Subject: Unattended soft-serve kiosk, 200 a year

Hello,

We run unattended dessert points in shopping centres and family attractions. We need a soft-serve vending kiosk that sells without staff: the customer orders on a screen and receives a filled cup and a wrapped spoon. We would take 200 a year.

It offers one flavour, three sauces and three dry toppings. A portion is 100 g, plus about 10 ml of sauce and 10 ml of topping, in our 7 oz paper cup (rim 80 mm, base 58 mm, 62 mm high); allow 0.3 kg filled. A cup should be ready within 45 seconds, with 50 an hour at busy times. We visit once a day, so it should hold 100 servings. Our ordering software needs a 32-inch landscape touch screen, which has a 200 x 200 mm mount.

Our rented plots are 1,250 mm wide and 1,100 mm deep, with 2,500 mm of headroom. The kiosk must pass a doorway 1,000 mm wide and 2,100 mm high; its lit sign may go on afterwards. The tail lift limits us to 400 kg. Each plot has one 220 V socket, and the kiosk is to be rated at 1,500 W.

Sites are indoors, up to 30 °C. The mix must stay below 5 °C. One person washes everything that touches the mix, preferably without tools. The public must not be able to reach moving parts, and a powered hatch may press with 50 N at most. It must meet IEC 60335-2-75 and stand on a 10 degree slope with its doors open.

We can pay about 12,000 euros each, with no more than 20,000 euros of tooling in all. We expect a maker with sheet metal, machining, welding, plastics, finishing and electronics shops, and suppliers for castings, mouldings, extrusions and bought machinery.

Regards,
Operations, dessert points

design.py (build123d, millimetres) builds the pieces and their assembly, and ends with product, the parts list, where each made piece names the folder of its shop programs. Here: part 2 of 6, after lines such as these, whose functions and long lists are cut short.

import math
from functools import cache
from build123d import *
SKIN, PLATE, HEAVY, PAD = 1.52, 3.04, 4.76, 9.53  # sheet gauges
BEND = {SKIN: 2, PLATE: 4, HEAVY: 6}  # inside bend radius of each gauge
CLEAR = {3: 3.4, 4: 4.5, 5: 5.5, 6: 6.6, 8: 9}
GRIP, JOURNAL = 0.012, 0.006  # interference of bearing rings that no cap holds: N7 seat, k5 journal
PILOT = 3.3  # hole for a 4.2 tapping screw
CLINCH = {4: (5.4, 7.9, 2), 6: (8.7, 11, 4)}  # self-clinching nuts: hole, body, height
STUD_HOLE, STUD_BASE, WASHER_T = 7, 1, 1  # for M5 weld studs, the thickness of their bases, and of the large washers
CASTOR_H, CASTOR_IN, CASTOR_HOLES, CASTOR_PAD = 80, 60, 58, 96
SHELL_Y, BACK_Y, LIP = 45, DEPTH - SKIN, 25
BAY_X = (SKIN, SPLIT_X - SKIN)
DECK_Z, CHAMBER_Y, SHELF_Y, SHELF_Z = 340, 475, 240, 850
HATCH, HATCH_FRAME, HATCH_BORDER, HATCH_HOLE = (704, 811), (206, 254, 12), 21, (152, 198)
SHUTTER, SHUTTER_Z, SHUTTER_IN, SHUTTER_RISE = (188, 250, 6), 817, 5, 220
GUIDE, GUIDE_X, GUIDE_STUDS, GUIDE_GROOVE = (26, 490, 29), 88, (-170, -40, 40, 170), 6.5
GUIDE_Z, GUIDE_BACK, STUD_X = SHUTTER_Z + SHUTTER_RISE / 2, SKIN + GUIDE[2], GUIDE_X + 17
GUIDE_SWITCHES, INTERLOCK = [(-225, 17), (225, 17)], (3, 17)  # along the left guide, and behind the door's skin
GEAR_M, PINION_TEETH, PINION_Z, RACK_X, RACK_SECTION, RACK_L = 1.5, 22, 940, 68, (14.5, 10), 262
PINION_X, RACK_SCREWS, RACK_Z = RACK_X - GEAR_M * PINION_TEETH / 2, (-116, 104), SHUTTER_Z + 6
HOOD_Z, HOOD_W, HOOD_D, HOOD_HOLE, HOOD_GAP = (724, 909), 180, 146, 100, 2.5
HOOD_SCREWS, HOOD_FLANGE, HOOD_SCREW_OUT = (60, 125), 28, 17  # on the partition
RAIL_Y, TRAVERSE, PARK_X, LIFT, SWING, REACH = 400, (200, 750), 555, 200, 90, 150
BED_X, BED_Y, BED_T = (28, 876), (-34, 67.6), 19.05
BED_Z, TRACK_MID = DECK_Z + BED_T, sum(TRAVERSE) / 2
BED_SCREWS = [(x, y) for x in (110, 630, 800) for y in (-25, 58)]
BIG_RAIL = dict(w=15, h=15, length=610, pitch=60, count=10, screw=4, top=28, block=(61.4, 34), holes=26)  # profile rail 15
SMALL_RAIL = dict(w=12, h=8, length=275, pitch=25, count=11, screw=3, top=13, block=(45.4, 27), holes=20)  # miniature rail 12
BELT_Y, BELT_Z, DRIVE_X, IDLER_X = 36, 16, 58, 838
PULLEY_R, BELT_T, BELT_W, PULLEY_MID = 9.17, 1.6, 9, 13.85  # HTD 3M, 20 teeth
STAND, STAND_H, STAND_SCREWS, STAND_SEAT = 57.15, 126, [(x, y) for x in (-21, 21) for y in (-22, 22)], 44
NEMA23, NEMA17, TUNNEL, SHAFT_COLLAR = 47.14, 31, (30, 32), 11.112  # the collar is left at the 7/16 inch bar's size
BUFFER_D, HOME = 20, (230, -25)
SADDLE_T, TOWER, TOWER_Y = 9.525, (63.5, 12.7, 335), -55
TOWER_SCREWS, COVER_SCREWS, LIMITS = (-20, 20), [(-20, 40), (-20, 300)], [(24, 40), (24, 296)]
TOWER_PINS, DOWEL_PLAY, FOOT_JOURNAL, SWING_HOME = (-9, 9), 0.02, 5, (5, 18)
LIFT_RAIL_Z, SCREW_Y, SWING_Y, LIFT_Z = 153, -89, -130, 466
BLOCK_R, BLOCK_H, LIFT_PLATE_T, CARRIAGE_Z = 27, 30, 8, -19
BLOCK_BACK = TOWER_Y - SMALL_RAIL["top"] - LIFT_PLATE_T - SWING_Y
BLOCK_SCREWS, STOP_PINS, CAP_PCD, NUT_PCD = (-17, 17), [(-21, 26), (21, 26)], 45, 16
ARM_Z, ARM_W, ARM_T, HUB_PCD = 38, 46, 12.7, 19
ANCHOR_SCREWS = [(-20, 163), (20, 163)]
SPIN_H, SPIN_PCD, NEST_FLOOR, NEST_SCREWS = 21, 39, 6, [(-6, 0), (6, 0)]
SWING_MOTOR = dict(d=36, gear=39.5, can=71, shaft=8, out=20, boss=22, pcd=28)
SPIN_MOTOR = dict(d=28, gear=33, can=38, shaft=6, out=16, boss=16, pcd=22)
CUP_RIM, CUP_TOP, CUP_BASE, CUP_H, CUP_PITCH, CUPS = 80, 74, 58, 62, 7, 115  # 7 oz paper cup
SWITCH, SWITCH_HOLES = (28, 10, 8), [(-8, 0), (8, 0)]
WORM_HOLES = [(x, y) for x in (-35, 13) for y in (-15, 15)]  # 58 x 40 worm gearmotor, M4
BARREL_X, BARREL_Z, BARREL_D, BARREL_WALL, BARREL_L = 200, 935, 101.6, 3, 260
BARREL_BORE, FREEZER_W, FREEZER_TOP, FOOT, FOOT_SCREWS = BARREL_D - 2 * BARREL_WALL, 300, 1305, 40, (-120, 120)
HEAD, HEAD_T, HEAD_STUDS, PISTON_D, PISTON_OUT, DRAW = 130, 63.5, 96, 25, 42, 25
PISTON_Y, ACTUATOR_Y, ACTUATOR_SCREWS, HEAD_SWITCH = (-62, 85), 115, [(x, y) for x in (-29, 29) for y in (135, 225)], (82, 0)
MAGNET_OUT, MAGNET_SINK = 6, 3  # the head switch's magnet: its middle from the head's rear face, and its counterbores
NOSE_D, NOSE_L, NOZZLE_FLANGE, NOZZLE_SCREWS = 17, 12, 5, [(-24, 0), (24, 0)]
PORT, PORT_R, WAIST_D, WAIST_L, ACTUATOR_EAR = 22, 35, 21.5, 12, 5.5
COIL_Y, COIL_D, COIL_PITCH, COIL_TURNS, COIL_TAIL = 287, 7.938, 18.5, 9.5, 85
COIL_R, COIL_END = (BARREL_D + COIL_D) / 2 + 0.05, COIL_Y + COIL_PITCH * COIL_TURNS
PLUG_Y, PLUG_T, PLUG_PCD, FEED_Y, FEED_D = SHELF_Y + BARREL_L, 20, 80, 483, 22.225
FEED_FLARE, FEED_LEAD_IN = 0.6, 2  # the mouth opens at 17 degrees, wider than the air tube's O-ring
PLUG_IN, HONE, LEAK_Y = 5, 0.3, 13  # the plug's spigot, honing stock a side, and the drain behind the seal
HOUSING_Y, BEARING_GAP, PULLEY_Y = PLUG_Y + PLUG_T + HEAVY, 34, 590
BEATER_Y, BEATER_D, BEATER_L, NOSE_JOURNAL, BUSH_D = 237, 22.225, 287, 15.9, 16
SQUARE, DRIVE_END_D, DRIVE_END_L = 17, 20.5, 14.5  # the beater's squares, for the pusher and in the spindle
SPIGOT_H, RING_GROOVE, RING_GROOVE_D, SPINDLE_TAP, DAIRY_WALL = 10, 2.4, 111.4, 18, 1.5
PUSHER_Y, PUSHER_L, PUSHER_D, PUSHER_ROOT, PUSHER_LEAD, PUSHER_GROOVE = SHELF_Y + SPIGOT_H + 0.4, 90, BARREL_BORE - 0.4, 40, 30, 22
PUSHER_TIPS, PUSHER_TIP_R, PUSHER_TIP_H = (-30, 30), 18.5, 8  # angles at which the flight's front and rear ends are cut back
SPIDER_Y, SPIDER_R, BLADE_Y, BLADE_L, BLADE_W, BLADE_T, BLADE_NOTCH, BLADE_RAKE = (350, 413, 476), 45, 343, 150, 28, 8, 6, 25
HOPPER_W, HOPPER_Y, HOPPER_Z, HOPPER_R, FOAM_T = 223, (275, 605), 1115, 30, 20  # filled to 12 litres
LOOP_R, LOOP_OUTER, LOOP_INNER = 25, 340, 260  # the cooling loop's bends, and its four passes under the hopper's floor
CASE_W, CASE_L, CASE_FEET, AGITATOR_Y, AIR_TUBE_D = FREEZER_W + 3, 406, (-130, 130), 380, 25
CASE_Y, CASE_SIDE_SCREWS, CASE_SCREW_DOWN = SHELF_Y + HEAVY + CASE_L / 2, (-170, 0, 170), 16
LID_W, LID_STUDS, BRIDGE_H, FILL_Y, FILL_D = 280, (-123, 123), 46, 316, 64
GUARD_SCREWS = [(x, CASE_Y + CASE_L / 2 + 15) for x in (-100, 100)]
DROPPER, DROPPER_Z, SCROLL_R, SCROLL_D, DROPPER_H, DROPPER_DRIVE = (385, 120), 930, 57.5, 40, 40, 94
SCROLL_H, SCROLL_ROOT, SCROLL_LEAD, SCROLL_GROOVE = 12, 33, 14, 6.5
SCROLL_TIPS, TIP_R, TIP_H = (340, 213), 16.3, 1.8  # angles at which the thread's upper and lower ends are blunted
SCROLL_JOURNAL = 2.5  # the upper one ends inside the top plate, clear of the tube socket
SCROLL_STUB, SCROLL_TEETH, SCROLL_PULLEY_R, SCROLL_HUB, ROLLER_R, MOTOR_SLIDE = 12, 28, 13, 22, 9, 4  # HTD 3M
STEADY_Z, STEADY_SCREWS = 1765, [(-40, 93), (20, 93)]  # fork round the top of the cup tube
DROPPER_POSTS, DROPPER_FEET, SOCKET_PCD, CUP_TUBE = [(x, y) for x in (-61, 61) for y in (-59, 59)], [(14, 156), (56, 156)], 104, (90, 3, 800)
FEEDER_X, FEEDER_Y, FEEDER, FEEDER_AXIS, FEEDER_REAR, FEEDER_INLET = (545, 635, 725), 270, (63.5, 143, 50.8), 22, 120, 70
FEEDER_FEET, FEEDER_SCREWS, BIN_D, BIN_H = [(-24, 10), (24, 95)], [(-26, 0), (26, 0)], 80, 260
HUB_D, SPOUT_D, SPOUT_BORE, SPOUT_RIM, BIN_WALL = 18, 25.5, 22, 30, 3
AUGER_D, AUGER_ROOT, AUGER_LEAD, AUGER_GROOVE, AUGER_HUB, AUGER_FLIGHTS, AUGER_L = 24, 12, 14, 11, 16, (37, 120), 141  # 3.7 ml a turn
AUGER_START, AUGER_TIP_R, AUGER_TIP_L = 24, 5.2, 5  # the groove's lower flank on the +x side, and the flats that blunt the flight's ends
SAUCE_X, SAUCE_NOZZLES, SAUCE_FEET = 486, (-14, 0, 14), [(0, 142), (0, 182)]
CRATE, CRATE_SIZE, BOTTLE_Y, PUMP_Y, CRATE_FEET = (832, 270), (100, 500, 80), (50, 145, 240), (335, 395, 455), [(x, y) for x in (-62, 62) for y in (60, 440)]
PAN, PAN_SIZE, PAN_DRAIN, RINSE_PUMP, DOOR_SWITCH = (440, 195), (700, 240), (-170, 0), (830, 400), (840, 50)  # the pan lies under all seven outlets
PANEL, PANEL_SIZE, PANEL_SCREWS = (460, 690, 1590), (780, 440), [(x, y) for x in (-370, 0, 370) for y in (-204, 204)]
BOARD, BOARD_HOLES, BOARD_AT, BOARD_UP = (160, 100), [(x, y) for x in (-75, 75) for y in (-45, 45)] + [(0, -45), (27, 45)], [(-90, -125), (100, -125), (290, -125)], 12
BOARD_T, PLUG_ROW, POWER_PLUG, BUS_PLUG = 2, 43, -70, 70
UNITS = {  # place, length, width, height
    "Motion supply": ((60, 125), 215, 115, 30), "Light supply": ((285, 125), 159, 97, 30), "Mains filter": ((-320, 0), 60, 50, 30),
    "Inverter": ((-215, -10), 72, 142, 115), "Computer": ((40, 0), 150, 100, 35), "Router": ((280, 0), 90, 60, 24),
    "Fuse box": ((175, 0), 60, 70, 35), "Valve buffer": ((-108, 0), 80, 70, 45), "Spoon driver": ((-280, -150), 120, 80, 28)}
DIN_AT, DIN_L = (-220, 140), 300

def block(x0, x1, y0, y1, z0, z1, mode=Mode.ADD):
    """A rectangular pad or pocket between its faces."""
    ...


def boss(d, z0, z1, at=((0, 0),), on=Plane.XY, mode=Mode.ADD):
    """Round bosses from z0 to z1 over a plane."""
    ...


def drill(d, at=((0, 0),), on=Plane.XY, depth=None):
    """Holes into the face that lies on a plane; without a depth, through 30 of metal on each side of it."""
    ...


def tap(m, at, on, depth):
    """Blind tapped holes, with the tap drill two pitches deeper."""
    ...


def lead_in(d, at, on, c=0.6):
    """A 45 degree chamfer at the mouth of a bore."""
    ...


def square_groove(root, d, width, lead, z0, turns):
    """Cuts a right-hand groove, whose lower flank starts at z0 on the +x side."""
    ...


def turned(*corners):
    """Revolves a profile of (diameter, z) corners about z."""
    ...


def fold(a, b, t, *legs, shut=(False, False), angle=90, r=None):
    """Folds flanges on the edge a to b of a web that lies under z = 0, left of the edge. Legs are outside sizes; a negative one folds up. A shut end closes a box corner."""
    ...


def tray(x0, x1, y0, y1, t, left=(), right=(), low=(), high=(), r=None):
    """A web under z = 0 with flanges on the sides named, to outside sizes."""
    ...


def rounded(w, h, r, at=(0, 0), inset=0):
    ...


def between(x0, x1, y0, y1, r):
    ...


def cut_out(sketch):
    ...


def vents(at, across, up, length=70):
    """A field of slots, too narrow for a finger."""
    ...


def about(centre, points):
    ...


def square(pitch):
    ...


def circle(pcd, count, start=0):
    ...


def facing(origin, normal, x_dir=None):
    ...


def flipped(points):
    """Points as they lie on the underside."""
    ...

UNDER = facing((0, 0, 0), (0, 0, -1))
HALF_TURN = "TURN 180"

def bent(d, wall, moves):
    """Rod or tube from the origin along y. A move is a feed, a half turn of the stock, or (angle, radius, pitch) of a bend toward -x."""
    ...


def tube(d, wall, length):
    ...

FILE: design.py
def make_shutter_guide():  # the ends of its groove are the shutter's stops
    w, length, t = GUIDE
    with BuildPart() as part:
        block(0, w, -length / 2, length / 2, -t, -STUD_BASE)
        with BuildSketch(Plane.YZ), Locations((0, SKIN - SHUTTER_IN - SHUTTER[2] / 2)):
            SlotOverall(SHUTTER[1] + SHUTTER_RISE + 4.2, SHUTTER[2] + 0.7)
        extrude(amount=GUIDE_GROOVE, mode=Mode.SUBTRACT)
        drill(STUD_HOLE, [(STUD_X - GUIDE_X, y) for y in GUIDE_STUDS])
        tap(3, [(y + x, back) for y, back in (*GUIDE_SWITCHES, (-INTERLOCK[0], INTERLOCK[1])) for x, _ in SWITCH_HOLES], facing((0, 0, 0), (-1, 0, 0)), 10)  # the left guide stands end for end
    return part.part


RACK_GAPS = [PINION_Z - RACK_Z + k * math.pi * GEAR_M for k in range(-52, 3)]


def make_shutter_rack():  # teeth toward -x, pitch line on x = 0
    slope, quarter = math.tan(math.radians(20)), math.pi * GEAR_M / 4
    top, root = quarter + GEAR_M * slope, quarter - 1.25 * GEAR_M * slope
    with BuildPart() as part:
        block(-GEAR_M, RACK_SECTION[0] - GEAR_M, -RACK_L / 2, RACK_L / 2, -RACK_SECTION[1], 0)
        with BuildSketch(), Locations(*[(0, y) for y in RACK_GAPS]):
            Polygon((-GEAR_M, -top), (1.25 * GEAR_M, -root), (1.25 * GEAR_M, root), (-GEAR_M, top), align=None)
        extrude(amount=-RACK_SECTION[1], mode=Mode.SUBTRACT)
        drill(CLEAR[3], [(7.5, y) for y in RACK_SCREWS])
    return part.part


BACKLASH, PINION_HUB, PINION_W = 0.2, 8, 9.5


def make_shutter_pinion():
    pitch_r, pressure = GEAR_M * PINION_TEETH / 2, math.radians(20)
    base, tip, root = pitch_r * math.cos(pressure), pitch_r + GEAR_M, pitch_r - 1.25 * GEAR_M

    def flank(r, side):
        a = math.acos(min(base / r, 1))
        half = (math.pi * GEAR_M / 2 - BACKLASH) / (2 * pitch_r) + math.tan(pressure) - pressure - math.tan(a) + a
        return r * math.cos(half), side * r * math.sin(half)

    radii = [base + (tip - base) * k / 4 for k in range(5)]
    with BuildSketch() as tooth:
        with BuildLine():
            for side in (-1, 1):
                Spline(*[flank(r, side) for r in radii])
            RadiusArc(flank(tip, 1), flank(tip, -1), tip)
            Polyline(flank(base, 1), flank(root - 1, 1), flank(root - 1, -1), flank(base, -1))
        make_face()
    with BuildPart() as part:
        with BuildSketch(Plane.XY.offset(PINION_HUB)):
            Circle(root)
            with PolarLocations(0, PINION_TEETH):
                add(tooth.sketch)
        extrude(amount=PINION_W)
        boss(HUB_D, 0, PINION_HUB)
        drill(8)
        drill(4, on=facing((HUB_D / 2, 0, 4), (1, 0, 0)), depth=HUB_D / 2)
    return part.part


def worm_seat(at, turn=0, on=Plane.XY):
    """Holes for a worm gearmotor."""
    seat = Plane(on.location * Pos(at) * Rot(0, 0, turn))
    drill(14, on=seat)
    drill(CLEAR[4], WORM_HOLES, seat)


def make_shutter_bridge():
    up = GUIDE_Z + GUIDE_STUDS[2] - PINION_Z
    with BuildPart() as part:
        extrude(between(-STUD_X - 12, STUD_X + 12, -24, up + 12, 5), amount=-PLATE)
        worm_seat((PINION_X, 0))
        drill(STUD_HOLE, [(-STUD_X, up), (STUD_X, up)])
    return part.part


def make_pickup_hood():  # keeps a hand out of the chamber; it is fixed to the cabinet, so the door opens wherever the carrier stands
    legs = (HOOD_D - HOOD_GAP,)
    with BuildPart() as part:
        tray(-HOOD_W / 2, HOOD_W / 2, 0, HOOD_Z[1] - HOOD_Z[0], SKIN, left=legs, right=legs)
    return part.part


def hood_plate(t, way):
    """Covers the hood, reaches forward between guide and rack to the shutter, and sideways to the partition, where its flange points up or down."""
    wall, y0, y1 = BAY_X[1] - HATCH[0], 40, HOOD_D + 3
    tray(0, wall, y0, y1, t, right=(-way * HOOD_FLANGE,))
    extrude(between(-HOOD_W / 2 - 3, HOOD_W / 2 + 3, 2, y1, 4), amount=-t)
    extrude(between(12 - GUIDE_X, RACK_X - 4, SHUTTER_IN + SHUTTER[2] + HOOD_GAP - GUIDE_BACK, 10, 4), amount=-t)
    drill(CLEAR[4], [(y, way * HOOD_SCREW_OUT - t * (way > 0)) for y in HOOD_SCREWS], facing((wall, 0, 0), (1, 0, 0)), t)


def make_hood_floor():  # the cup's rim passes its hole with 10 mm all round
    with BuildPart() as part:
        hood_plate(SKIN, -1)
        drill(HOOD_HOLE, [(0, RAIL_Y + SWING_Y - REACH - GUIDE_BACK)])
    return part.part


def make_hood_roof():
    with BuildPart() as part:
        hood_plate(PLATE, 1)
        drill(3, about((0, 60), SWITCH_HOLES))
        drill(7, [(0, 60)])
    return part.part


# ======== Carrier ========

def rail_holes(rail):
    return [(k - (rail["count"] - 1) / 2) * rail["pitch"] for k in range(rail["count"])]


BUFFERS = [(TRAVERSE[0] - BIG_RAIL["block"][0] / 2 - BUFFER_D / 2, 0), (TRAVERSE[1] + BIG_RAIL["block"][0] / 2 + BUFFER_D / 2, 0)]
IDLER_SCREWS = [(22, -14), (22, 14)]
STRAND_Y = BELT_Y - PULLEY_R - BELT_T  # back of the belt's front strand
CLAMP_T, CLAMP_SCREWS, CLAMP_HANGERS = 7.5, [(0, -3.5), (0, -20.5)], (-24, 24)
CLAMP_L, CLAMP_TEETH, BELT_PITCH, TOOTH_GROOVE = 44, 14, 3, (12, 2, 1.3)  # HTD 3M: each groove's length, width and depth
TOOTH_Y = BELT_Z - BIG_RAIL["top"]  # the belt's middle, below the saddle


def make_track_bed():
    with BuildPart() as part:
        block(*BED_X, *BED_Y, -BED_T, 0)
        drill(CLEAR[6], BED_SCREWS)
        tap(4, [(TRACK_MID + x, 0) for x in rail_holes(BIG_RAIL)] + about((IDLER_X, BELT_Y), IDLER_SCREWS), Plane.XY, 12)
        tap(6, BUFFERS, Plane.XY, 12)
        tap(3, about(HOME, SWITCH_HOLES), Plane.XY, 8)
        drill(CLEAR[5], about((DRIVE_X, BELT_Y), STAND_SCREWS))
        drill(10, flipped(about((DRIVE_X, BELT_Y), STAND_SCREWS)), UNDER.offset(BED_T), 6)
    return part.part


def make_drive_stand():
    half = STAND / 2
    with BuildPart() as part:
        block(-half, half, -half, half, 0, STAND_H)
        block(-half, half, -TUNNEL[0] / 2, TUNNEL[0] / 2, 0, TUNNEL[1], Mode.SUBTRACT)  # belt tunnel
        top = Plane.XY.offset(STAND_H)
        drill(38.2, on=top, depth=STAND_H - STAND_SEAT - 14)  # NEMA 23 pilot, and room for the coupling
        drill(22 - GRIP, on=top, depth=STAND_H - STAND_SEAT)  # two 608 bearings
        lead_in(22 - GRIP, (0, 0), Plane.XY.offset(STAND_SEAT + 14))
        drill(18, on=top, depth=STAND_H)
        tap(4, square(NEMA23), top, 11)
        tap(5, STAND_SCREWS, UNDER, 14)
        drill(10, [(0, STAND_H - 14), (0, STAND_H - 32)], facing((half, 0, 0), (1, 0, 0)), half)  # for a hex key to the coupling
    return part.part


def make_drive_shaft():
    seat, top = STAND_SEAT + 14, STAND_H - 24
    with BuildPart() as part:
        turned((0, 10), (7.2, 10), (8, 10.4), (8, seat), (SHAFT_COLLAR, seat), (SHAFT_COLLAR, top - 14), (8, top - 14), (8, top - 0.4), (7.2, top), (0, top))
        for z0, z1 in ((21, 31), (top - 13, top)):  # flats for the set screws of pulley and coupling
            block(3.5, 5, -4, 4, z0, z1, Mode.SUBTRACT)
    return part.part


def make_idler_slide():  # its slots tension the belt
    with BuildPart() as part:
        extrude(between(-14, 34, -22, 22, 4), amount=HEAVY)
        with BuildSketch(), Locations(*IDLER_SCREWS):
            SlotOverall(13, 5)
        extrude(amount=HEAVY, mode=Mode.SUBTRACT)
        drill(5)
    return part.part


def make_saddle():
    with BuildPart() as part:
        extrude(between(-40, 40, SCREW_Y - 14, STRAND_Y + 5, 8), amount=SADDLE_T)
        drill(CLEAR[4], square(BIG_RAIL["holes"]))
        drill(CLEAR[3], [(x, STRAND_Y - CLAMP_T / 2) for x in CLAMP_HANGERS])
        drill(CLEAR[5], [(x, TOWER_Y + TOWER[1] / 2) for x in TOWER_SCREWS])
        drill(6 + DOWEL_PLAY, [(x, TOWER_Y + TOWER[1] / 2) for x in TOWER_PINS])
        drill(16 - GRIP, [(0, SCREW_Y)], Plane.XY.offset(SADDLE_T), 5)  # 625 bearing at the lead screw's foot
        lead_in(16 - GRIP, (0, SCREW_Y), Plane.XY.offset(SADDLE_T), 0.5)
        drill(12, [(0, SCREW_Y)])
    return part.part


def make_belt_block():
    with BuildPart() as part:
        block(-30, 30, -CLAMP_T, 0, -24, 0)
        tap(3, [(x, -CLAMP_T / 2) for x in CLAMP_HANGERS], Plane.XY, 9)
        drill(3, CLAMP_SCREWS, Plane.XZ)
    return part.part


def make_belt_plate():  # its grooves hold seven teeth of each end of the belt
    length, w, deep = TOOTH_GROOVE
    with BuildPart() as part:
        extrude(between(-CLAMP_L / 2, CLAMP_L / 2, -25.5, -0.2, 3), amount=-PLATE)
        with BuildSketch(), Locations((0, TOOTH_Y)), GridLocations(BELT_PITCH, 1, CLAMP_TEETH, 1):
            SlotOverall(length, w, rotation=90)
        extrude(amount=-deep, mode=Mode.SUBTRACT)
        drill(CLEAR[3], CLAMP_SCREWS)
    return part.part


def make_tower():
    w, t, h = TOWER
    with BuildPart() as part:
        block(-w / 2, w / 2, 0, h, -t, 0)
        drill(3, [(0, LIFT_RAIL_Z + y) for y in rail_holes(SMALL_RAIL)] + [(x, z + y) for x, z in LIMITS for y, _ in SWITCH_HOLES])
        drill(4, COVER_SCREWS + ANCHOR_SCREWS)
        tap(5, [(x, -t / 2) for x in TOWER_SCREWS], facing((0, 0, 0), (0, -1, 0)), 13)
        tap(5, [(x, t / 2) for x in TOWER_SCREWS], facing((0, h, 0), (0, 1, 0)), 13)
        drill(6, [(x, -t / 2) for x in TOWER_PINS], facing((0, 0, 0), (0, -1, 0)), 12)  # dowels in the milled ends align the lead screw
        drill(6, [(x, t / 2) for x in TOWER_PINS], facing((0, h, 0), (0, 1, 0)), 12)
    return part.part


def make_tower_cover():
    with BuildPart() as part:
        tray(-36, 36, 5, TOWER[2] - 2, SKIN, left=(56,), right=(56,))
        drill(CLEAR[4], [(-x, y) for x, y in COVER_SCREWS + ANCHOR_SCREWS])
    return part.part


def make_chain_anchor():  # carries the moving end of the cable chain
    with BuildPart() as part:
        tray(-28, 28, -16, 10, SKIN, low=(108,))
        drill(CLEAR[4], [(x, 0) for x, _ in ANCHOR_SCREWS])
    return part.part


def make_tower_cap():
    with BuildPart() as part:
        extrude(between(-TOWER[0] / 2, TOWER[0] / 2, -22, TOWER_Y + TOWER[1] - SCREW_Y, 5), amount=SADDLE_T)
        drill(22.2)  # NEMA 17 pilot
        drill(CLEAR[3], square(NEMA17))
        drill(CLEAR[5], [(x, TOWER_Y + TOWER[1] / 2 - SCREW_Y) for x in TOWER_SCREWS])
        drill(6 + DOWEL_PLAY, [(x, TOWER_Y + TOWER[1] / 2 - SCREW_Y) for x in TOWER_PINS])
    return part.part


def make_lift_plate():
    with BuildPart() as part:
        extrude(between(-BLOCK_R, BLOCK_R, CARRIAGE_Z - 18, BLOCK_H, 4), amount=LIFT_PLATE_T)
        drill(CLEAR[3], about((0, CARRIAGE_Z), square(SMALL_RAIL["holes"])))
        drill(CLEAR[4], [(x, BLOCK_H / 2) for x in BLOCK_SCREWS])
        drill(8, [(x, BLOCK_H / 2) for x in BLOCK_SCREWS], Plane.XY.offset(LIFT_PLATE_T), 4.5)
    return part.part


def make_lift_block():
    top, nut = Plane.XY.offset(BLOCK_H), (0, SCREW_Y - SWING_Y)
    with BuildPart() as part:
        with BuildSketch():
            Circle(BLOCK_R)
            Rectangle(2 * BLOCK_R, BLOCK_BACK, align=(Align.CENTER, Align.MIN))
        extrude(amount=BLOCK_H)
        drill(37, on=top, depth=14)  # two 6805 bearings
        lead_in(37, (0, 0), top, 0.5)
        drill(34.5, on=top, depth=BLOCK_H - 4)
        drill(SWING_MOTOR["boss"] + 0.1)
        drill(CLEAR[3], circle(SWING_MOTOR["pcd"], 4, 45))
        drill(10.5, [nut], top, BLOCK_H)
        tap(3, circle(CAP_PCD, 3, 30) + about(nut, circle(NUT_PCD, 4, 45)), top, 8)
        drill(5, STOP_PINS, top, 10)
        tap(4, [(x, -BLOCK_H / 2) for x in BLOCK_SCREWS], facing((0, BLOCK_BACK, 0), (0, 1, 0)), 11)
        drill(6, on=facing((BLOCK_R, 0, 11), (1, 0, 0)), depth=BLOCK_R)  # for a hex key to the hub's set screw
        tap(3, [(SWING_HOME[0], -SWING_HOME[1] + z) for z, _ in SWITCH_HOLES], facing((-BLOCK_R, 0, 0), (-1, 0, 0)), 5)
    return part.part


def make_bearing_cap():
    with BuildPart() as part:
        boss(2 * BLOCK_R, 0, SKIN)
        drill(34)
        drill(CLEAR[3], circle(CAP_PCD, 3, 30))
    return part.part


def make_swing_hub():
    with BuildPart() as part:
        turned((0, 5), (19, 5), (20, 5.5), (20, 15.5), (24, 15.5), (25, 16), (25, BLOCK_H), (28.5, BLOCK_H), (28.5, ARM_Z), (7.96, ARM_Z), (7.96, ARM_Z + 2.5), (7, ARM_Z + 3), (0, ARM_Z + 3))
        drill(8, on=UNDER.offset(-5), depth=17)
        tap(4, circle(HUB_PCD, 3, 90), Plane.XY.offset(ARM_Z), 9)
        drill(4, on=facing((10, 0, 11), (1, 0, 0)), depth=10)
    return part.part


def make_arm():
    end = (0, -REACH)
    with BuildPart() as part:
        with BuildSketch(), Locations((0, -REACH / 2)):
            SlotCenterToCenter(REACH, ARM_W, rotation=90)
            SlotCenterToCenter(REACH - 84, 22, rotation=90, mode=Mode.SUBTRACT)
        extrude(amount=ARM_T)
        drill(8)
        drill(CLEAR[4], circle(HUB_PCD, 3, 90))
        drill(28.5, [end])
        drill(32, [end], Plane.XY.offset(ARM_T), 5)  # lip seal
        lead_in(32, end, Plane.XY.offset(ARM_T))
        drill(CLEAR[3], about(end, circle(SPIN_PCD, 3, 90)))
    return part.part


def make_spin_housing():
    with BuildPart() as part:
        pilot = SPIN_MOTOR["boss"] + 0.1
        turned((pilot, 0), (ARM_W - 1, 0), (ARM_W, 0.5), (ARM_W, SPIN_H), (32.8, SPIN_H), (32, SPIN_H - 0.4), (32, SPIN_H - 7), (29, SPIN_H - 7), (29, 3), (pilot, 3))  # 6804 bearing
        drill(CLEAR[3], circle(SPIN_MOTOR["pcd"], 4, 45))
        tap(3, circle(SPIN_PCD, 3, 90), Plane.XY.offset(SPIN_H), 9)
        drill(5, on=facing((ARM_W / 2, 0, 9), (1, 0, 0)), depth=ARM_W / 2)  # for a hex key to the spindle's set screw
    return part.part


NEST_Z = SPIN_H + ARM_T + 2.5


def make_spin_spindle():
    with BuildPart() as part:
        turned((0, 4), (14, 4), (15, 4.5), (15, 13.5), (19, 13.5), (20, 14), (20, SPIN_H), (22, SPIN_H), (22, NEST_Z - 0.8), (21, NEST_Z), (0, NEST_Z))
        drill(6, on=UNDER.offset(-4), depth=14)
        tap(3, NEST_SCREWS, Plane.XY.offset(NEST_Z), 8)
        drill(3, on=facing((7.5, 0, 9), (1, 0, 0)), depth=7.5)
    return part.part


def make_cup_nest():
    mouth = CUP_BASE + 0.6 + (CUP_TOP - CUP_BASE) * 28 / (CUP_H - 3)
    with BuildPart() as part:
        turned((0, 0), (64, 0), (76, 12), (76, NEST_FLOOR + 28), (mouth + 6, NEST_FLOOR + 28), (mouth - 1, NEST_FLOOR + 24), (CUP_BASE + 0.6, NEST_FLOOR), (0, NEST_FLOOR))
        drill(CLEAR[3], NEST_SCREWS)
    return part.part


# ======== Freezer ========

def freezer_plate(top):
    tray(-FREEZER_W / 2, FREEZER_W / 2, SHELF_Z - BARREL_Z, top, HEAVY, low=(FOOT,))
    drill(6, [(x, -28) for x in FOOT_SCREWS], facing((0, SHELF_Z - BARREL_Z, 0), (0, -1, 0)))


def make_freezer_front():
    with BuildPart() as part:
        freezer_plate(FREEZER_TOP - BARREL_Z)
        drill(BARREL_D + 0.2)
        drill(8, square(HEAD_STUDS))
        drill(5, ACTUATOR_SCREWS)
        drill(3, about(HEAD_SWITCH, [(y, x) for x, y in SWITCH_HOLES]))
    return part.part


def make_freezer_back():
    with BuildPart() as part:
        freezer_plate(62)
        drill(41)
        drill(4.5, circle(PLUG_PCD, 2))
        drill(CLEAR[6], circle(PLUG_PCD, 4, 45))
    return part.part


def make_barrel():  # 1.8 litres; its bore is honed after all welding and brazing
    raw, honed = BARREL_BORE - 2 * HONE, BARREL_L - PLUG_IN
    with BuildPart() as part:
        turned((BARREL_BORE, 0), (BARREL_D, 0), (BARREL_D, BARREL_L), (raw, BARREL_L), (raw, honed), (BARREL_BORE, honed))
        drill(FEED_D, on=facing((0, BARREL_D / 2, FEED_Y - SHELF_Y), (0, 1, 0)), depth=10)
    return part.part


def make_barrel_plug():  # the beater's cup seal runs on its inner face
    spigot, below = BARREL_BORE - 2 * HONE - 0.3, facing((0, 0.3 - BARREL_D / 2, LEAK_Y), (0, -1, 0))
    with BuildPart() as part:
        turned((25, -PLUG_IN), (spigot - 1, -PLUG_IN), (spigot, 0.5 - PLUG_IN), (spigot, 0), (BARREL_D - 0.6, 0), (BARREL_D - 0.6, PLUG_T), (36, PLUG_T), (36, 7), (24, 7), (24, 0.5 - PLUG_IN))
        tap(6, circle(PLUG_PCD, 4, 45), Plane.XY.offset(PLUG_T), 12)
        drill(4, circle(PLUG_PCD, 2), Plane.XY.offset(PLUG_T), 8)  # dowels for the spindle housing
        drill(6, on=below, depth=9)  # what passes the seal drains here to the waste can, before the bearings
        drill(5, on=below, depth=BARREL_D / 2 - 14)
    return part.part


def make_feed_tube():  # welded into barrel and hopper floor and ground flush, so a brush passes straight through
    length = HOPPER_Z + SKIN - BARREL_Z - 48
    with BuildPart() as part:
        turned((AIR_SEAT, 0), (FEED_D, 0), (FEED_D, length), (AIR_SEAT + 2 * FEED_FLARE, length), (AIR_SEAT, length - FEED_LEAD_IN))
    return part.part


COIL = (COIL_D, 0.8, [COIL_TAIL, (360 * COIL_TURNS, COIL_R, COIL_PITCH), COIL_TAIL])
LOOP_BEND = (180, LOOP_R, 0)
HOPPER_LOOP = (COIL_D, 0.8, [LOOP_OUTER, LOOP_BEND, *2 * [LOOP_INNER, HALF_TURN, LOOP_BEND], LOOP_OUTER])
PADDLE = (7.938, 0, [206, (90, 16, 0), 60])


def bent_piece(shape):
    with BuildPart() as part:
        bent(*shape)
    return part.part


def make_evaporator():
    return bent_piece(COIL)


def make_hopper_loop():
    return bent_piece(HOPPER_LOOP)


def make_agitator():
    return bent_piece(PADDLE)


def make_beater_shaft():
    nose, seat, end = PUSHER_Y - BEATER_Y, PUSHER_Y + PUSHER_L - BEATER_Y, BEATER_L - DRIVE_END_L
    with BuildPart() as part:
        turned((0, 0), (NOSE_JOURNAL - 2, 0), (NOSE_JOURNAL, 1), (NOSE_JOURNAL, nose), (BEATER_D, nose), (BEATER_D, end - 2), (DRIVE_END_D, end), (DRIVE_END_D, BEATER_L - 1), (DRIVE_END_D - 2, BEATER_L), (0, BEATER_L))
        with PolarLocations(0, 4):
            for z0, z1 in ((nose, seat), (end, BEATER_L)):  # squares for the pusher and the spindle
                block(SQUARE / 2, BEATER_D, -BEATER_D, BEATER_D, z0, z1, Mode.SUBTRACT)
    return part.part


def make_beater_pusher():  # three turns of a full-bore auger press the product into the port; it slides off for washing
    with BuildPart() as part:
        boss(PUSHER_D, 0, PUSHER_L)
        square_groove(PUSHER_ROOT, PUSHER_D, PUSHER_GROOVE, PUSHER_LEAD, 4 - 2 * PUSHER_LEAD, 5)
        for angle, z in zip(PUSHER_TIPS, (0, PUSHER_L - PUSHER_TIP_H)):  # the flight ends blunt, so no chip breaks off into the product
            with Locations(Rot(0, 0, angle)):
                block(PUSHER_TIP_R, PUSHER_D, -PUSHER_D, PUSHER_D, z, z + PUSHER_TIP_H, Mode.SUBTRACT)
        with BuildSketch():
            Rectangle(SQUARE + 0.2, SQUARE + 0.2)
        extrude(amount=PUSHER_L, mode=Mode.SUBTRACT)
    return part.part


BLADE_AT = Pos(BARREL_BORE / 2 - 0.1, 0, 0) * Rot(0, 0, BLADE_RAKE)  # a blade's edge, which leads, and the way it leans


def make_beater_spider():  # a blade rocks in its fork, and the product swings its edge on to the wall
    floor = BLADE_NOTCH - BLADE_W
    with BuildPart() as part:
        with BuildSketch():
            Circle(18)
            for turn in (Rot(0, 0, a) for a in (0, 120, 240)):
                add(between(0, 32, -9, 9, 1).moved(turn * Rot(0, 0, -BLADE_RAKE)))
                add(between(floor - 7, -4, -BLADE_T - 7, 6.5, 3).moved(turn * BLADE_AT))
                with Locations(turn * BLADE_AT * Pos(floor, -BLADE_T / 2)):
                    Rectangle(BLADE_W, BLADE_T + 0.4, align=(Align.MIN, Align.CENTER), mode=Mode.SUBTRACT)
            Circle(SPIDER_R, mode=Mode.INTERSECT)
        extrude(amount=HEAVY)
        drill(BEATER_D + 0.2)
    return part.part


BLADE = [(-BLADE_W, -BLADE_T), (-6.7, -BLADE_T), (0, 0), (-BLADE_W, 0)]  # the heel clears the wall by 15 degrees


def make_scraper_blade():
    with BuildPart() as part:
        with BuildSketch():
            Polygon(*BLADE, align=None)
        extrude(amount=BLADE_L)
        for y in SPIDER_Y:  # the notches sit over the spiders
            block(-BLADE_W, BLADE_NOTCH - BLADE_W, -BLADE_T, 0, y - BLADE_Y - 0.1, y - BLADE_Y + HEAVY + 0.1, Mode.SUBTRACT)
    return part.part


SEAT = 24 + BEARING_GAP  # two 6005 bearings and their spacer


def make_spindle_housing():
    with BuildPart() as part:
        turned((48, 0), (94, 0), (94, 10), (60, 10), (60, SEAT + 4), (58, SEAT + 5), (41, SEAT + 5), (41, SEAT), (47, SEAT), (47, 0.5))
        drill(4 + DOWEL_PLAY, circle(PLUG_PCD, 2))
        drill(CLEAR[6], circle(PLUG_PCD, 4, 45))
    return part.part


def make_bearing_spacer():
    return tube(46.8, 2.9, BEARING_GAP)


def make_spindle_spacer():  # carries the pulley screw's force from one inner ring to the other
    return tube(31, 2.9, BEARING_GAP)


def make_pulley_spacer():
    return tube(31, 2.9, PULLEY_Y - HOUSING_Y - SEAT)


SPINDLE_L, KEY_Z = PULLEY_Y + 39 - HOUSING_Y, PULLEY_Y + 20 - HOUSING_Y


def make_beater_spindle():
    with BuildPart() as part:
        turned((0, -15), (30, -15), (31, -14.5), (31, 0), (25, 0), (25, SPINDLE_L - 1), (24, SPINDLE_L), (0, SPINDLE_L))
        extrude(rounded(SQUARE + 0.2, SQUARE + 0.2, 3.2).moved(Pos(0, 0, -15)), amount=DRIVE_END_L, mode=Mode.SUBTRACT)  # centres and drives the beater's square, and takes its thrust
        with BuildSketch(Plane.YZ.offset(8.5)), Locations((0, KEY_Z)):
            SlotOverall(28, 8, rotation=90)  # DIN 6885 key 8 x 7
        extrude(amount=5, mode=Mode.SUBTRACT)
        tap(8, [(0, 0)], Plane.XY.offset(SPINDLE_L), SPINDLE_TAP)
    return part.part


def make_pulley_washer():
    return tube(36, 13.5, HEAVY)


def make_motor_washer():
    return tube(30, 11.7, HEAVY)


MAGNET_SEAT = facing((HEAD / 2, HEAD_SWITCH[1], MAGNET_OUT), (1, 0, 0))


def make_dispensing_head():
    with BuildPart() as part:
        extrude(rounded(HEAD, HEAD, 14), amount=HEAD_T)
        boss(BARREL_BORE - 0.4, -SPIGOT_H, 0)
        with BuildSketch():  # for an O-ring 104 x 3
            Circle(RING_GROOVE_D / 2)
            Circle(RING_GROOVE_D / 2 - 4.2, mode=Mode.SUBTRACT)
        extrude(amount=RING_GROOVE, mode=Mode.SUBTRACT)
        drill(CLEAR[8], square(HEAD_STUDS), Plane.XY.offset(HEAD_T), HEAD_T)
        drill(BUSH_D, on=UNDER.offset(SPIGOT_H), depth=13.4)  # bush for the beater's nose
        drill(PORT, [(0, PORT_R)], UNDER.offset(SPIGOT_H), SPIGOT_H + PISTON_OUT)  # port to the piston
        drill(PISTON_D, on=facing((0, HEAD / 2, PISTON_OUT), (0, 1, 0)), depth=HEAD)
        for way in (-1, 1):  # for the O-rings of nozzle and piston
            lead_in(PISTON_D, (0, 0), facing((0, way * HEAD / 2, PISTON_OUT), (0, way, 0)), 1)
        tap(4, NOZZLE_SCREWS, facing((0, -HEAD / 2, PISTON_OUT), (0, -1, 0)), 13)
        tap(3, SWITCH_HOLES, MAGNET_SEAT, 9)  # for the head switch's magnet
    return part.part


PISTON_L, PLAY = PISTON_Y[1] - PISTON_Y[0], 0.15
PISTON_FIT, NOZZLE_IN, AIR_SEAT = PISTON_D - PLAY, HEAD / 2 + PISTON_Y[0] + NOSE_L, FEED_D - 2 * DAIRY_WALL
NOSE_RING, PISTON_RING, NOZZLE_RING, AIR_RING = 4, 47, 7, -5  # where the O-rings lie along their pieces


def ring_groove(bore, z):
    """Corners of a groove that squeezes a 2.5 cord by a fifth in a bore."""
    return (bore - PLAY, z - 1.6), (bore - 4, z - 1.6), (bore - 4, z + 1.6), (bore - PLAY, z + 1.6)


def make_draw_piston():  # its nose shuts the nozzle, so no ring runs over the port's edge; what it displaces goes back past its waist to the port
    d, nose = PISTON_FIT, NOSE_D - PLAY
    with BuildPart() as part:
        turned((0, 0), (nose - 1.6, 0), (nose, 0.8), *ring_groove(NOSE_D, NOSE_RING), (nose, NOSE_L), (WAIST_D, NOSE_L), (WAIST_D, NOSE_L + WAIST_L), (d, NOSE_L + WAIST_L + 2),
               *ring_groove(PISTON_D, PISTON_RING), (d, PISTON_L), (0, PISTON_L))
        drill(12.1, on=Plane.XY.offset(PISTON_L), depth=18)
        drill(5, on=facing((0, 0, PISTON_L - 9), (0, 1, 0)))  # M5 in the far wall
        drill(5.1, on=facing((0, -d / 2, PISTON_L - 9), (0, -1, 0)), depth=d / 2)
    return part.part


def make_star_nozzle():
    with BuildPart() as part:
        turned((0, -20), (22, -20), (25, -NOZZLE_FLANGE), (60, -NOZZLE_FLANGE), (60, 0), (PISTON_FIT, 0), *ring_groove(PISTON_D, NOZZLE_RING), (PISTON_FIT, NOZZLE_IN - 0.5), (PISTON_FIT - 1, NOZZLE_IN),
               (NOSE_D + 2, NOZZLE_IN), (NOSE_D, NOZZLE_IN - 3), (NOSE_D, -16), (0, -16))
        with BuildSketch(Plane.XY.offset(-20)):
            Circle(5)
            with PolarLocations(0, 3):
                SlotOverall(16, 3.4)
        extrude(amount=4, mode=Mode.SUBTRACT)
        drill(CLEAR[4], NOZZLE_SCREWS)
    return part.part


HOPPER_L, HOPPER_H, HOPPER_MID = HOPPER_Y[1] - HOPPER_Y[0], FREEZER_TOP - SKIN - HOPPER_Z, sum(HOPPER_Y) / 2
FOAM_Z, LOOP_X, LOOP_Y = HOPPER_Z - COIL_D - FOAM_T, 3 * LOOP_R, 650


def make_hopper_trough():
    with BuildPart() as part:
        tray(-HOPPER_W / 2, HOPPER_W / 2, -HOPPER_L / 2, HOPPER_L / 2, SKIN, left=(HOPPER_H,), right=(HOPPER_H,), r=HOPPER_R)
        drill(FEED_D + 0.2, [(0, HOPPER_MID - FEED_Y)])
    return part.part

def make_hopper_end():  # welded from inside; the fillet is ground to R3 and polished
    with BuildPart() as part:
        with BuildSketch() as outline:
            Rectangle(HOPPER_W, HOPPER_H, align=(Align.CENTER, Align.MIN))
            fillet(outline.vertices().group_by(Axis.Y)[0], HOPPER_R + SKIN)
        extrude(amount=SKIN)
    return part.part


def make_air_tube():  # mix enters by the cross hole, air from the top, which stands over the fill line
    with BuildPart() as part:
        turned((10, -10), (AIR_SEAT - 1.5, -10), (AIR_SEAT - PLAY, -9), *ring_groove(AIR_SEAT, AIR_RING), (AIR_SEAT - PLAY, 0), (AIR_TUBE_D, 0), (AIR_TUBE_D, 175), (10, 175))
        drill(3, on=facing((AIR_TUBE_D / 2, 0, 6), (1, 0, 0)), depth=AIR_TUBE_D / 2)
    return part.part


def make_freezer_case():
    with BuildPart() as part:
        tray(-CASE_W / 2, CASE_W / 2, -CASE_L / 2, CASE_L / 2, SKIN, left=(LIP,), right=(LIP,))
        cut_out(rounded(HOPPER_W - 10, HOPPER_L - 6, 10, (0, HOPPER_MID - CASE_Y)))
        for way in (-1, 1):
            drill(PILOT, [(y, -way * CASE_SCREW_DOWN) for y in CASE_SIDE_SCREWS], facing((way * CASE_W / 2, 0, 0), (way, 0, 0)), SKIN)
    return part.part


def make_case_side():
    with BuildPart() as part:
        tray(-CASE_L / 2, CASE_L / 2, 0, FREEZER_TOP - SHELF_Z - 5, SKIN, low=(LIP,))
        drill(CLEAR[6], [(y, -15) for y in CASE_FEET], facing((0, 0, 0), (0, -1, 0)), 2 * SKIN)
        drill(CLEAR[5], [(y, FREEZER_TOP - SHELF_Z - CASE_SCREW_DOWN) for y in CASE_SIDE_SCREWS])
    return part.part


def make_belt_guard():  # shuts the case behind the beater's pulley
    with BuildPart() as part:
        tray(-CASE_W / 2 - SKIN, CASE_W / 2 + SKIN, 0, FOAM_Z - SHELF_Z - 2, SKIN, low=(LIP,))
        cut_out(between(125, CASE_W, 190, 300, 6))  # for the barrel's two pipes
        drill(CLEAR[6], [(x, -15) for x, _ in GUARD_SCREWS], facing((0, 0, 0), (0, -1, 0)), 2 * SKIN)
    return part.part


LID_H, PROBE_AT, HOSE_AT, LID_HOLE, AGITATOR_HOLE = 16, (70, 120), (0, 95), 12.5, 12


def make_hopper_lid():  # two studs locate it; the hopper is filled through the capped hole
    with BuildPart() as part:
        tray(-LID_W / 2, LID_W / 2, -HOPPER_L / 2 - 8, HOPPER_L / 2 + 8, SKIN, *[(LID_H,)] * 4)
        drill(AGITATOR_HOLE, [(0, AGITATOR_Y - HOPPER_MID)])
        drill(STUD_HOLE, [(x, AGITATOR_Y - HOPPER_MID) for x in LID_STUDS])
        drill(FILL_D, [(0, FILL_Y - HOPPER_MID)])
        drill(LID_HOLE, [PROBE_AT, HOSE_AT])  # probe and spray nozzle
    return part.part


def make_agitator_bridge():  # keeps the gearmotor and all its screws outside the food space
    legs = (BRIDGE_H, -38)
    with BuildPart() as part:
        tray(-100, 100, -22, 46, SKIN, left=legs, right=legs)
        worm_seat((0, 0), -90)
        drill(STUD_HOLE, [(x, 0) for x in LID_STUDS], Plane.XY.offset(-BRIDGE_H))
    return part.part


def loose_lid(hole):
    with BuildPart() as part:
        turned((0, -8), (hole - 2, -8), (hole - 0.6, -7), (hole - 0.6, 0), (hole + 12, 0), (hole + 12, 4), (hole + 8, 6), (0, 6))
    return part.part


def make_fill_cap():
    return loose_lid(FILL_D)


# ======== Dispensers ========

SCROLLS = circle(2 * SCROLL_R, 4, 45)
ROLLERS = [(x * (SCROLL_PULLEY_R + BELT_T + ROLLER_R), SCROLLS[0][1] + SCROLL_PULLEY_R + BELT_T + ROLLER_R) for x in (1, -1)]  # give each pulley seven teeth in mesh or more
BEAM_AT, SCROLL_PIN_Z = (20, -58), DROPPER_H - 0.3 - 3.75


def make_dropper_bracket():
    k, back = HEAVY + BEND[HEAVY], SHELF_Y + 10 - DROPPER[1]
    with BuildPart() as part:
        extrude(between(-70, 70, -68, 74, 6), amount=-HEAVY)
        block(0, 70, 50, back - k, -HEAVY, 0)
        fold((70, back - k), (0, back - k), HEAVY, DROPPER_Z - SHELF_Z, -FOOT - HEAVY)
        drill(CUP_RIM + 4)
        drill(8.1, SCROLLS)
        drill(4, DROPPER_POSTS + ROLLERS)
        drill(CLEAR[6], DROPPER_FEET, Plane.XY.offset(SHELF_Z - DROPPER_Z))
        drill(3, about(BEAM_AT, SWITCH_HOLES), facing((0, back, 0), (0, -1, 0)))
    return part.part


def make_dropper_top():
    with BuildPart() as part:
        extrude(between(-70, 70, -68, DROPPER_DRIVE + 25, 6), amount=PLATE)
        drill(CUP_RIM + 4)
        drill(8.1, SCROLLS)
        drill(CLEAR[4], DROPPER_POSTS + ROLLERS)
        drill(CLINCH[4][0], circle(SOCKET_PCD, 2))
        with BuildSketch(), Locations(Pos(0, DROPPER_DRIVE) * Rot(0, 0, 180)):  # the gearmotor slides in these slots to tension the belt
            SlotCenterToCenter(MOTOR_SLIDE, 14, rotation=90)
            with Locations(*WORM_HOLES):
                SlotCenterToCenter(MOTOR_SLIDE, CLEAR[4], rotation=90)
        extrude(amount=PLATE, mode=Mode.SUBTRACT)
    return part.part


def make_cup_scroll():
    """The stack rests on its top. In one turn the groove takes the lowest rim, the thread's tip passes under the next, and the groove's roof pushes the cup off.."""
    tip, top, end = SCROLL_D / 2 + 1, DROPPER_H - 0.3, DROPPER_H + SCROLL_JOURNAL
    with BuildPart() as part:
        turned((0, -HEAVY), (7.2, -HEAVY), (8, 0.4 - HEAVY), (8, 0), (SCROLL_D, 0), (SCROLL_D, SCROLL_H), (16, SCROLL_H), (16, 19.5), (SCROLL_STUB, 19.5), (SCROLL_STUB, top - 0.5), (SCROLL_STUB - 1, top),
               (8, top), (8, end - 0.4), (7.2, end), (0, end))
        square_groove(SCROLL_ROOT, SCROLL_D, SCROLL_GROOVE, SCROLL_LEAD, SCROLL_H / 2 - SCROLL_LEAD, 2)
        for angle, z in zip(SCROLL_TIPS, (SCROLL_H - TIP_H, 0)):
            with Locations(Rot(0, 0, angle)):
                block(TIP_R, tip, -tip, tip, z, z + TIP_H, Mode.SUBTRACT)
        drill(3, on=facing((0, 0, SCROLL_PIN_Z), (1, 0, 0)))  # the pulley's cross pin keeps the four in step
    return part.part


def make_tube_socket():
    d = CUP_TUBE[0] + 0.2
    with BuildPart() as part:
        turned((CUP_RIM + 4, 0), (114, 0), (114, 6), (96, 6), (96, 40), (d + 1, 40), (d, 39), (d, 6), (CUP_RIM + 4, 6))
        drill(CLEAR[4], circle(SOCKET_PCD, 2))
    return part.part


def make_cup_tube():  # lifts out to be filled
    return tube(*CUP_TUBE)


def make_tube_steady():
    fore, r = SHELL_Y + PLATE - DROPPER[1], CUP_TUBE[0] / 2 + 0.5
    with BuildPart() as part:
        tray(-60, 40, fore, 60, SKIN, low=(-110,))
        cut_out(between(-r, 100, -r, r, r - 1))
        drill(PILOT, STEADY_SCREWS, facing((0, fore, 0), (0, -1, 0)), 2 * SKIN)
    return part.part


def make_feeder_block():  # 47 mm of floor lie between inlet and spout, more than a heap of topping runs
    w, length, h = FEEDER
    rear, top = facing((0, FEEDER_REAR, FEEDER_AXIS), (0, 1, 0), (-1, 0, 0)), Plane.XY.offset(h)
    with BuildPart() as part:
        block(-w / 2, w / 2, FEEDER_REAR - length, FEEDER_REAR, 0, h)
        drill(AUGER_D + 1, on=rear, depth=length - 10)
        drill(8.2, on=rear, depth=length)  # the auger's nose runs here
        drill(9, [(-15, -13), (15, -13)], rear, 3)  # for the heads of the motor's screws
        tap(4, FEEDER_SCREWS, rear, 12)
        drill(40, [(0, FEEDER_INLET)], top, 12)
        drill(24, [(0, FEEDER_INLET)], top, h - FEEDER_AXIS)
        drill(SPOUT_RIM + 0.5, on=UNDER, depth=2.1)
        drill(SPOUT_BORE, on=UNDER, depth=FEEDER_AXIS)
        tap(5, flipped(FEEDER_FEET), UNDER, 15)
    return part.part


def auger_blank():
    """Hub, neck, the band for the flight, and nose."""
    (z0, z1), neck = AUGER_FLIGHTS, AUGER_ROOT - 1
    with BuildPart() as part:
        turned((0, 12), (8, 12), (8, 0.4), (8.8, 0), (HUB_D - 1, 0), (HUB_D, 0.5), (HUB_D, AUGER_HUB), (neck, AUGER_HUB), (neck, z0), (AUGER_D, z0), (AUGER_D, z1), (8, z1), (8, AUGER_L - 0.8), (6.4, AUGER_L), (0, AUGER_L))
    return part.part


def make_feeder_auger():
    z0, z1 = AUGER_FLIGHTS
    with BuildPart() as part:
        add(auger_blank())
        square_groove(AUGER_ROOT, AUGER_D, AUGER_GROOVE, AUGER_LEAD, AUGER_START, 7)
        for span in ((z0 - 2, z0 + AUGER_TIP_L), (z1 - AUGER_TIP_L, z1)):
            block(AUGER_TIP_R, AUGER_D, -AUGER_D, AUGER_D, *span, Mode.SUBTRACT)
        drill(4, on=facing((HUB_D / 2, 0, 6), (1, 0, 0)), depth=HUB_D / 2)
    return part.part


def make_feeder_plate():
    with BuildPart() as part:
        extrude(between(-FEEDER[0] / 2 - 2, FEEDER[0] / 2 + 2, 1 - FEEDER_AXIS, 43, 4), amount=PLATE)
        worm_seat((0, 0), -90)
        drill(CLEAR[4], FEEDER_SCREWS)
    return part.part


def make_feeder_spout():  # its rim lies between shelf and block
    with BuildPart() as part:
        turned((SPOUT_BORE, -35), (SPOUT_D, -35), (SPOUT_D, 0), (SPOUT_RIM, 0), (SPOUT_RIM, 2), (SPOUT_BORE, 2))
    return part.part


def make_bin_cone():
    with BuildPart() as part:
        turned((24, -11.5), (38.8, -11.5), (39.8, -11), (39.8, 0), (46, 0), (BIN_D + 6, 42), (BIN_D + 6, 62), (BIN_D + 0.2, 62), (BIN_D + 0.2, 48), (BIN_D - 6, 48), (24, 0))
    return part.part


def make_bin_tube():
    return tube(BIN_D, BIN_WALL, BIN_H)


def make_bin_lid():
    return loose_lid(BIN_D - 2 * BIN_WALL)


def make_sauce_arm():
    with BuildPart() as part:
        extrude(between(-24, 24, -12, 196, 6), amount=HEAVY)
        drill(8.2, [(x, 0) for x in SAUCE_NOZZLES])
        drill(CLEAR[6], SAUCE_FEET)
    return part.part


def make_sauce_nozzle():  # takes a silicone hose of 5 x 8
    with BuildPart() as part:
        turned((4, -20), (6, -20), (8, -HEAVY - 1), (8, 0), (11, 0), (11, 3), (6.4, 3), (6.4, 13), (5.4, 16), (4, 16))
    return part.part


def make_sauce_crate():
    w, length, h = CRATE_SIZE
    with BuildPart() as part:
        tray(-w / 2, w / 2, 0, length, SKIN, left=(h, -23), right=(h, -23))
        drill(76, [(0, y) for y in BOTTLE_Y])
        drill(30, [(0, y) for y in PUMP_Y])
        drill(PILOT, [(x, y) for x in (-26, 26) for y in PUMP_Y])
        drill(CLEAR[6], CRATE_FEET, Plane.XY.offset(-h))
    return part.part


def make_drip_grate():
    with BuildPart() as part:
        extrude(rounded(*PAN_SIZE, 30), amount=SKIN)
        cut_out(vents((0, 0), 9, 12, 62))
    return part.part


# ======== Electrics ========

def unit_screws(name):
    at, length, _, _ = UNITS[name]
    return about(at, [(-length / 2 - 6, 0), (length / 2 + 6, 0)])


DIN_SCREWS = about(DIN_AT, [(-DIN_L / 2 + 10, 0), (DIN_L / 2 - 10, 0)])
UNIT_SCREWS = [p for name in UNITS for p in unit_screws(name)]
STANDOFFS = [p for at in BOARD_AT for p in about(at, BOARD_HOLES)]


def make_electrical_plate():
    with BuildPart() as part:
        extrude(rounded(*PANEL_SIZE, 8), amount=-PLATE)
        drill(CLEAR[6], PANEL_SCREWS)
        drill(CLINCH[4][0], UNIT_SCREWS + DIN_SCREWS)
        drill(4.2, STANDOFFS)
    return part.part


def make_driver_board():  # six H-bridges, five sensor inputs, an encoder input and RS-485
    with BuildPart() as part:
        block(-BOARD[0] / 2, BOARD[0] / 2, -BOARD[1] / 2, BOARD[1] / 2, 0, BOARD_T)
        drill(3.2, BOARD_HOLES)
    return part.part


# ======== Bought parts ========

@cache
def make_fastener(standard):
    kind, size = standard.split()[:2]
    d, length = (*map(float, size.lstrip("M").split("x")), 0)[:2]
    with BuildPart() as part:
        if kind in ("ISO4032", "ISO4035"):
            with BuildSketch():
                RegularPolygon({5: 4, 8: 6.5, 10: 8}[d], 6, major_radius=False)
            extrude(amount={5: 4.7, 8: 6.8, 10: 5}[d])
            drill(d)
        elif kind == "ISO4017":
            with BuildSketch():
                RegularPolygon(6.5, 6, major_radius=False)
            extrude(amount=5.3)
            boss(d, -length, 0)
        elif kind == "CLINCH":
            shank, body, h = CLINCH[d]
            turned((d, -0.9), (shank, -0.9), (shank, 0), (body, 0), (body, h), (d, h))
        elif kind == "STANDOFF":
            add(tube(4.2, 0.6, length))
        elif kind == "DIN466":
            turned((d, 0), (2 * d, 0), (2 * d, 6.5), (4 * d, 6.5), (4 * d, 11.5), (d, 11.5))
        elif kind == "thumb":
            turned((0, -length), (0.8 * d, -length), (d, 0.12 * d - length), (d, 0), (2 * d, 0), (2 * d, 5.5), (4 * d, 5.5), (4 * d, 9.5), (0, 9.5))
        elif kind == "ISO2338":
            boss(d, 0, length)
        elif kind == "base":
            turned((0, 0), (4 * d, 0), (4 * d, STUD_BASE), (d, STUD_BASE), (d, length), (0, length))
        elif kind == "TAPPING":
            turned((0, -length), (0.8, -length), (d, 3.4 - length), (d, 0), (8, 0), (8, 2), (5.2, 3.5), (0, 3.5))
            block(-2.2, 2.2, -0.5, 0.5, 1.7, 3.5, Mode.SUBTRACT)
            block(-0.5, 0.5, -2.2, 2.2, 1.7, 3.5, Mode.SUBTRACT)
        else:
            cap, dome = {3: 5.5, 4: 7, 5: 8.5, 6: 10, 8: 13}[d], 1.9 * d
            head = {"ISO4762": [(cap, 0), (cap, d - 0.3), (cap - 0.6, d)], "ISO7380": [(dome, 0), (dome, 0.1 * d), (1.55 * d, 0.38 * d), (0.85 * d, 0.55 * d)]}.get(kind, [])
            top = head[-1][1] if head else 0
            turned((0, -length), (0.8 * d, -length), (d, 0.12 * d - length), (d, 0), *head, (0, top))
            key = {"ISO4762": {3: 2.5, 4: 3, 5: 4, 6: 5, 8: 6}, "ISO7380": {3: 2, 4: 2.5, 5: 3, 6: 4}, "ISO4026": {3: 1.5, 4: 2}}.get(kind, {}).get(d)
            if key:
                with BuildSketch(Plane.XY.offset(top)):
                    RegularPolygon(key / 2, 6, major_radius=False)
                extrude(amount=-0.4 * d, mode=Mode.SUBTRACT)
    return part.part


BEARINGS = {"608": (8, 22, 7), "625": (5, 16, 5), "6804": (20, 32, 7), "6805": (25, 37, 7), "6005": (25, 47, 12)}


def make_bearing(size, ring):
    bore, d, w = BEARINGS[size]
    inner, outer = bore + 0.32 * (d - bore), d - 0.32 * (d - bore)
    with BuildPart() as part:
        if ring == "inner":
            turned((bore, 0), (inner, 0), (inner, w), (bore, w))
        else:
            turned((inner + 0.1, 0.3), (outer, 0.3), (outer, 0), (d, 0), (d, w), (outer, w), (outer, w - 0.3), (inner + 0.1, w - 0.3))
    return part.part


def make_lip_seal(shaft, d, w):
    with BuildPart() as part:
        turned((shaft + 2, 0), (d, 0), (d, w), (d - 3, w), (d - 3, 1.5), (shaft + 4, 1.5), (shaft + 3, w - 1), (shaft, w - 1), (shaft, w - 2))
    return part.part


def make_o_ring(bore, cord):
    with BuildPart() as part:
        Torus((bore + cord) / 2, cord / 2)
    return part.part


def make_castor_body():
    with BuildPart() as part:
        extrude(rounded(73, 73, 7).moved(Pos(0, 0, CASTOR_H)), amount=-6)
        turned((0, 0), (46, 0), (46, 10), (14, 12), (14, 16), (62, 16), (66, 20), (60, 56), (50, 66), (50, CASTOR_H - 6), (0, CASTOR_H - 6))
        with BuildSketch(Plane.XZ):  # cheeks of the wheel
            Polygon((10, 16), (50, 20), (54, 32), (30, 60), (10, 62), align=None)
        extrude(amount=19, both=True)
        block(13, 60, -13.5, 13.5, 0, 57, Mode.SUBTRACT)
        block(-15, 9, -40, 40, 30, 52, Mode.SUBTRACT)  # window of the levelling wheel
        boss(22, 30, 52, [(-3, 0)])
        boss(8, -15, 15, [(42, 28)], Plane.XZ)
        drill(CLEAR[8], square(CASTOR_HOLES), Plane.XY.offset(CASTOR_H), 6)
    return part.part


def make_castor_wheel():
    with BuildPart() as part:
        boss(52, -12.5, 12.5, [(42, 28)], Plane.XZ)
        fillet(part.edges().filter_by(GeomType.CIRCLE), 3)
        drill(8, [(42, 28)], Plane.XZ)
    return part.part
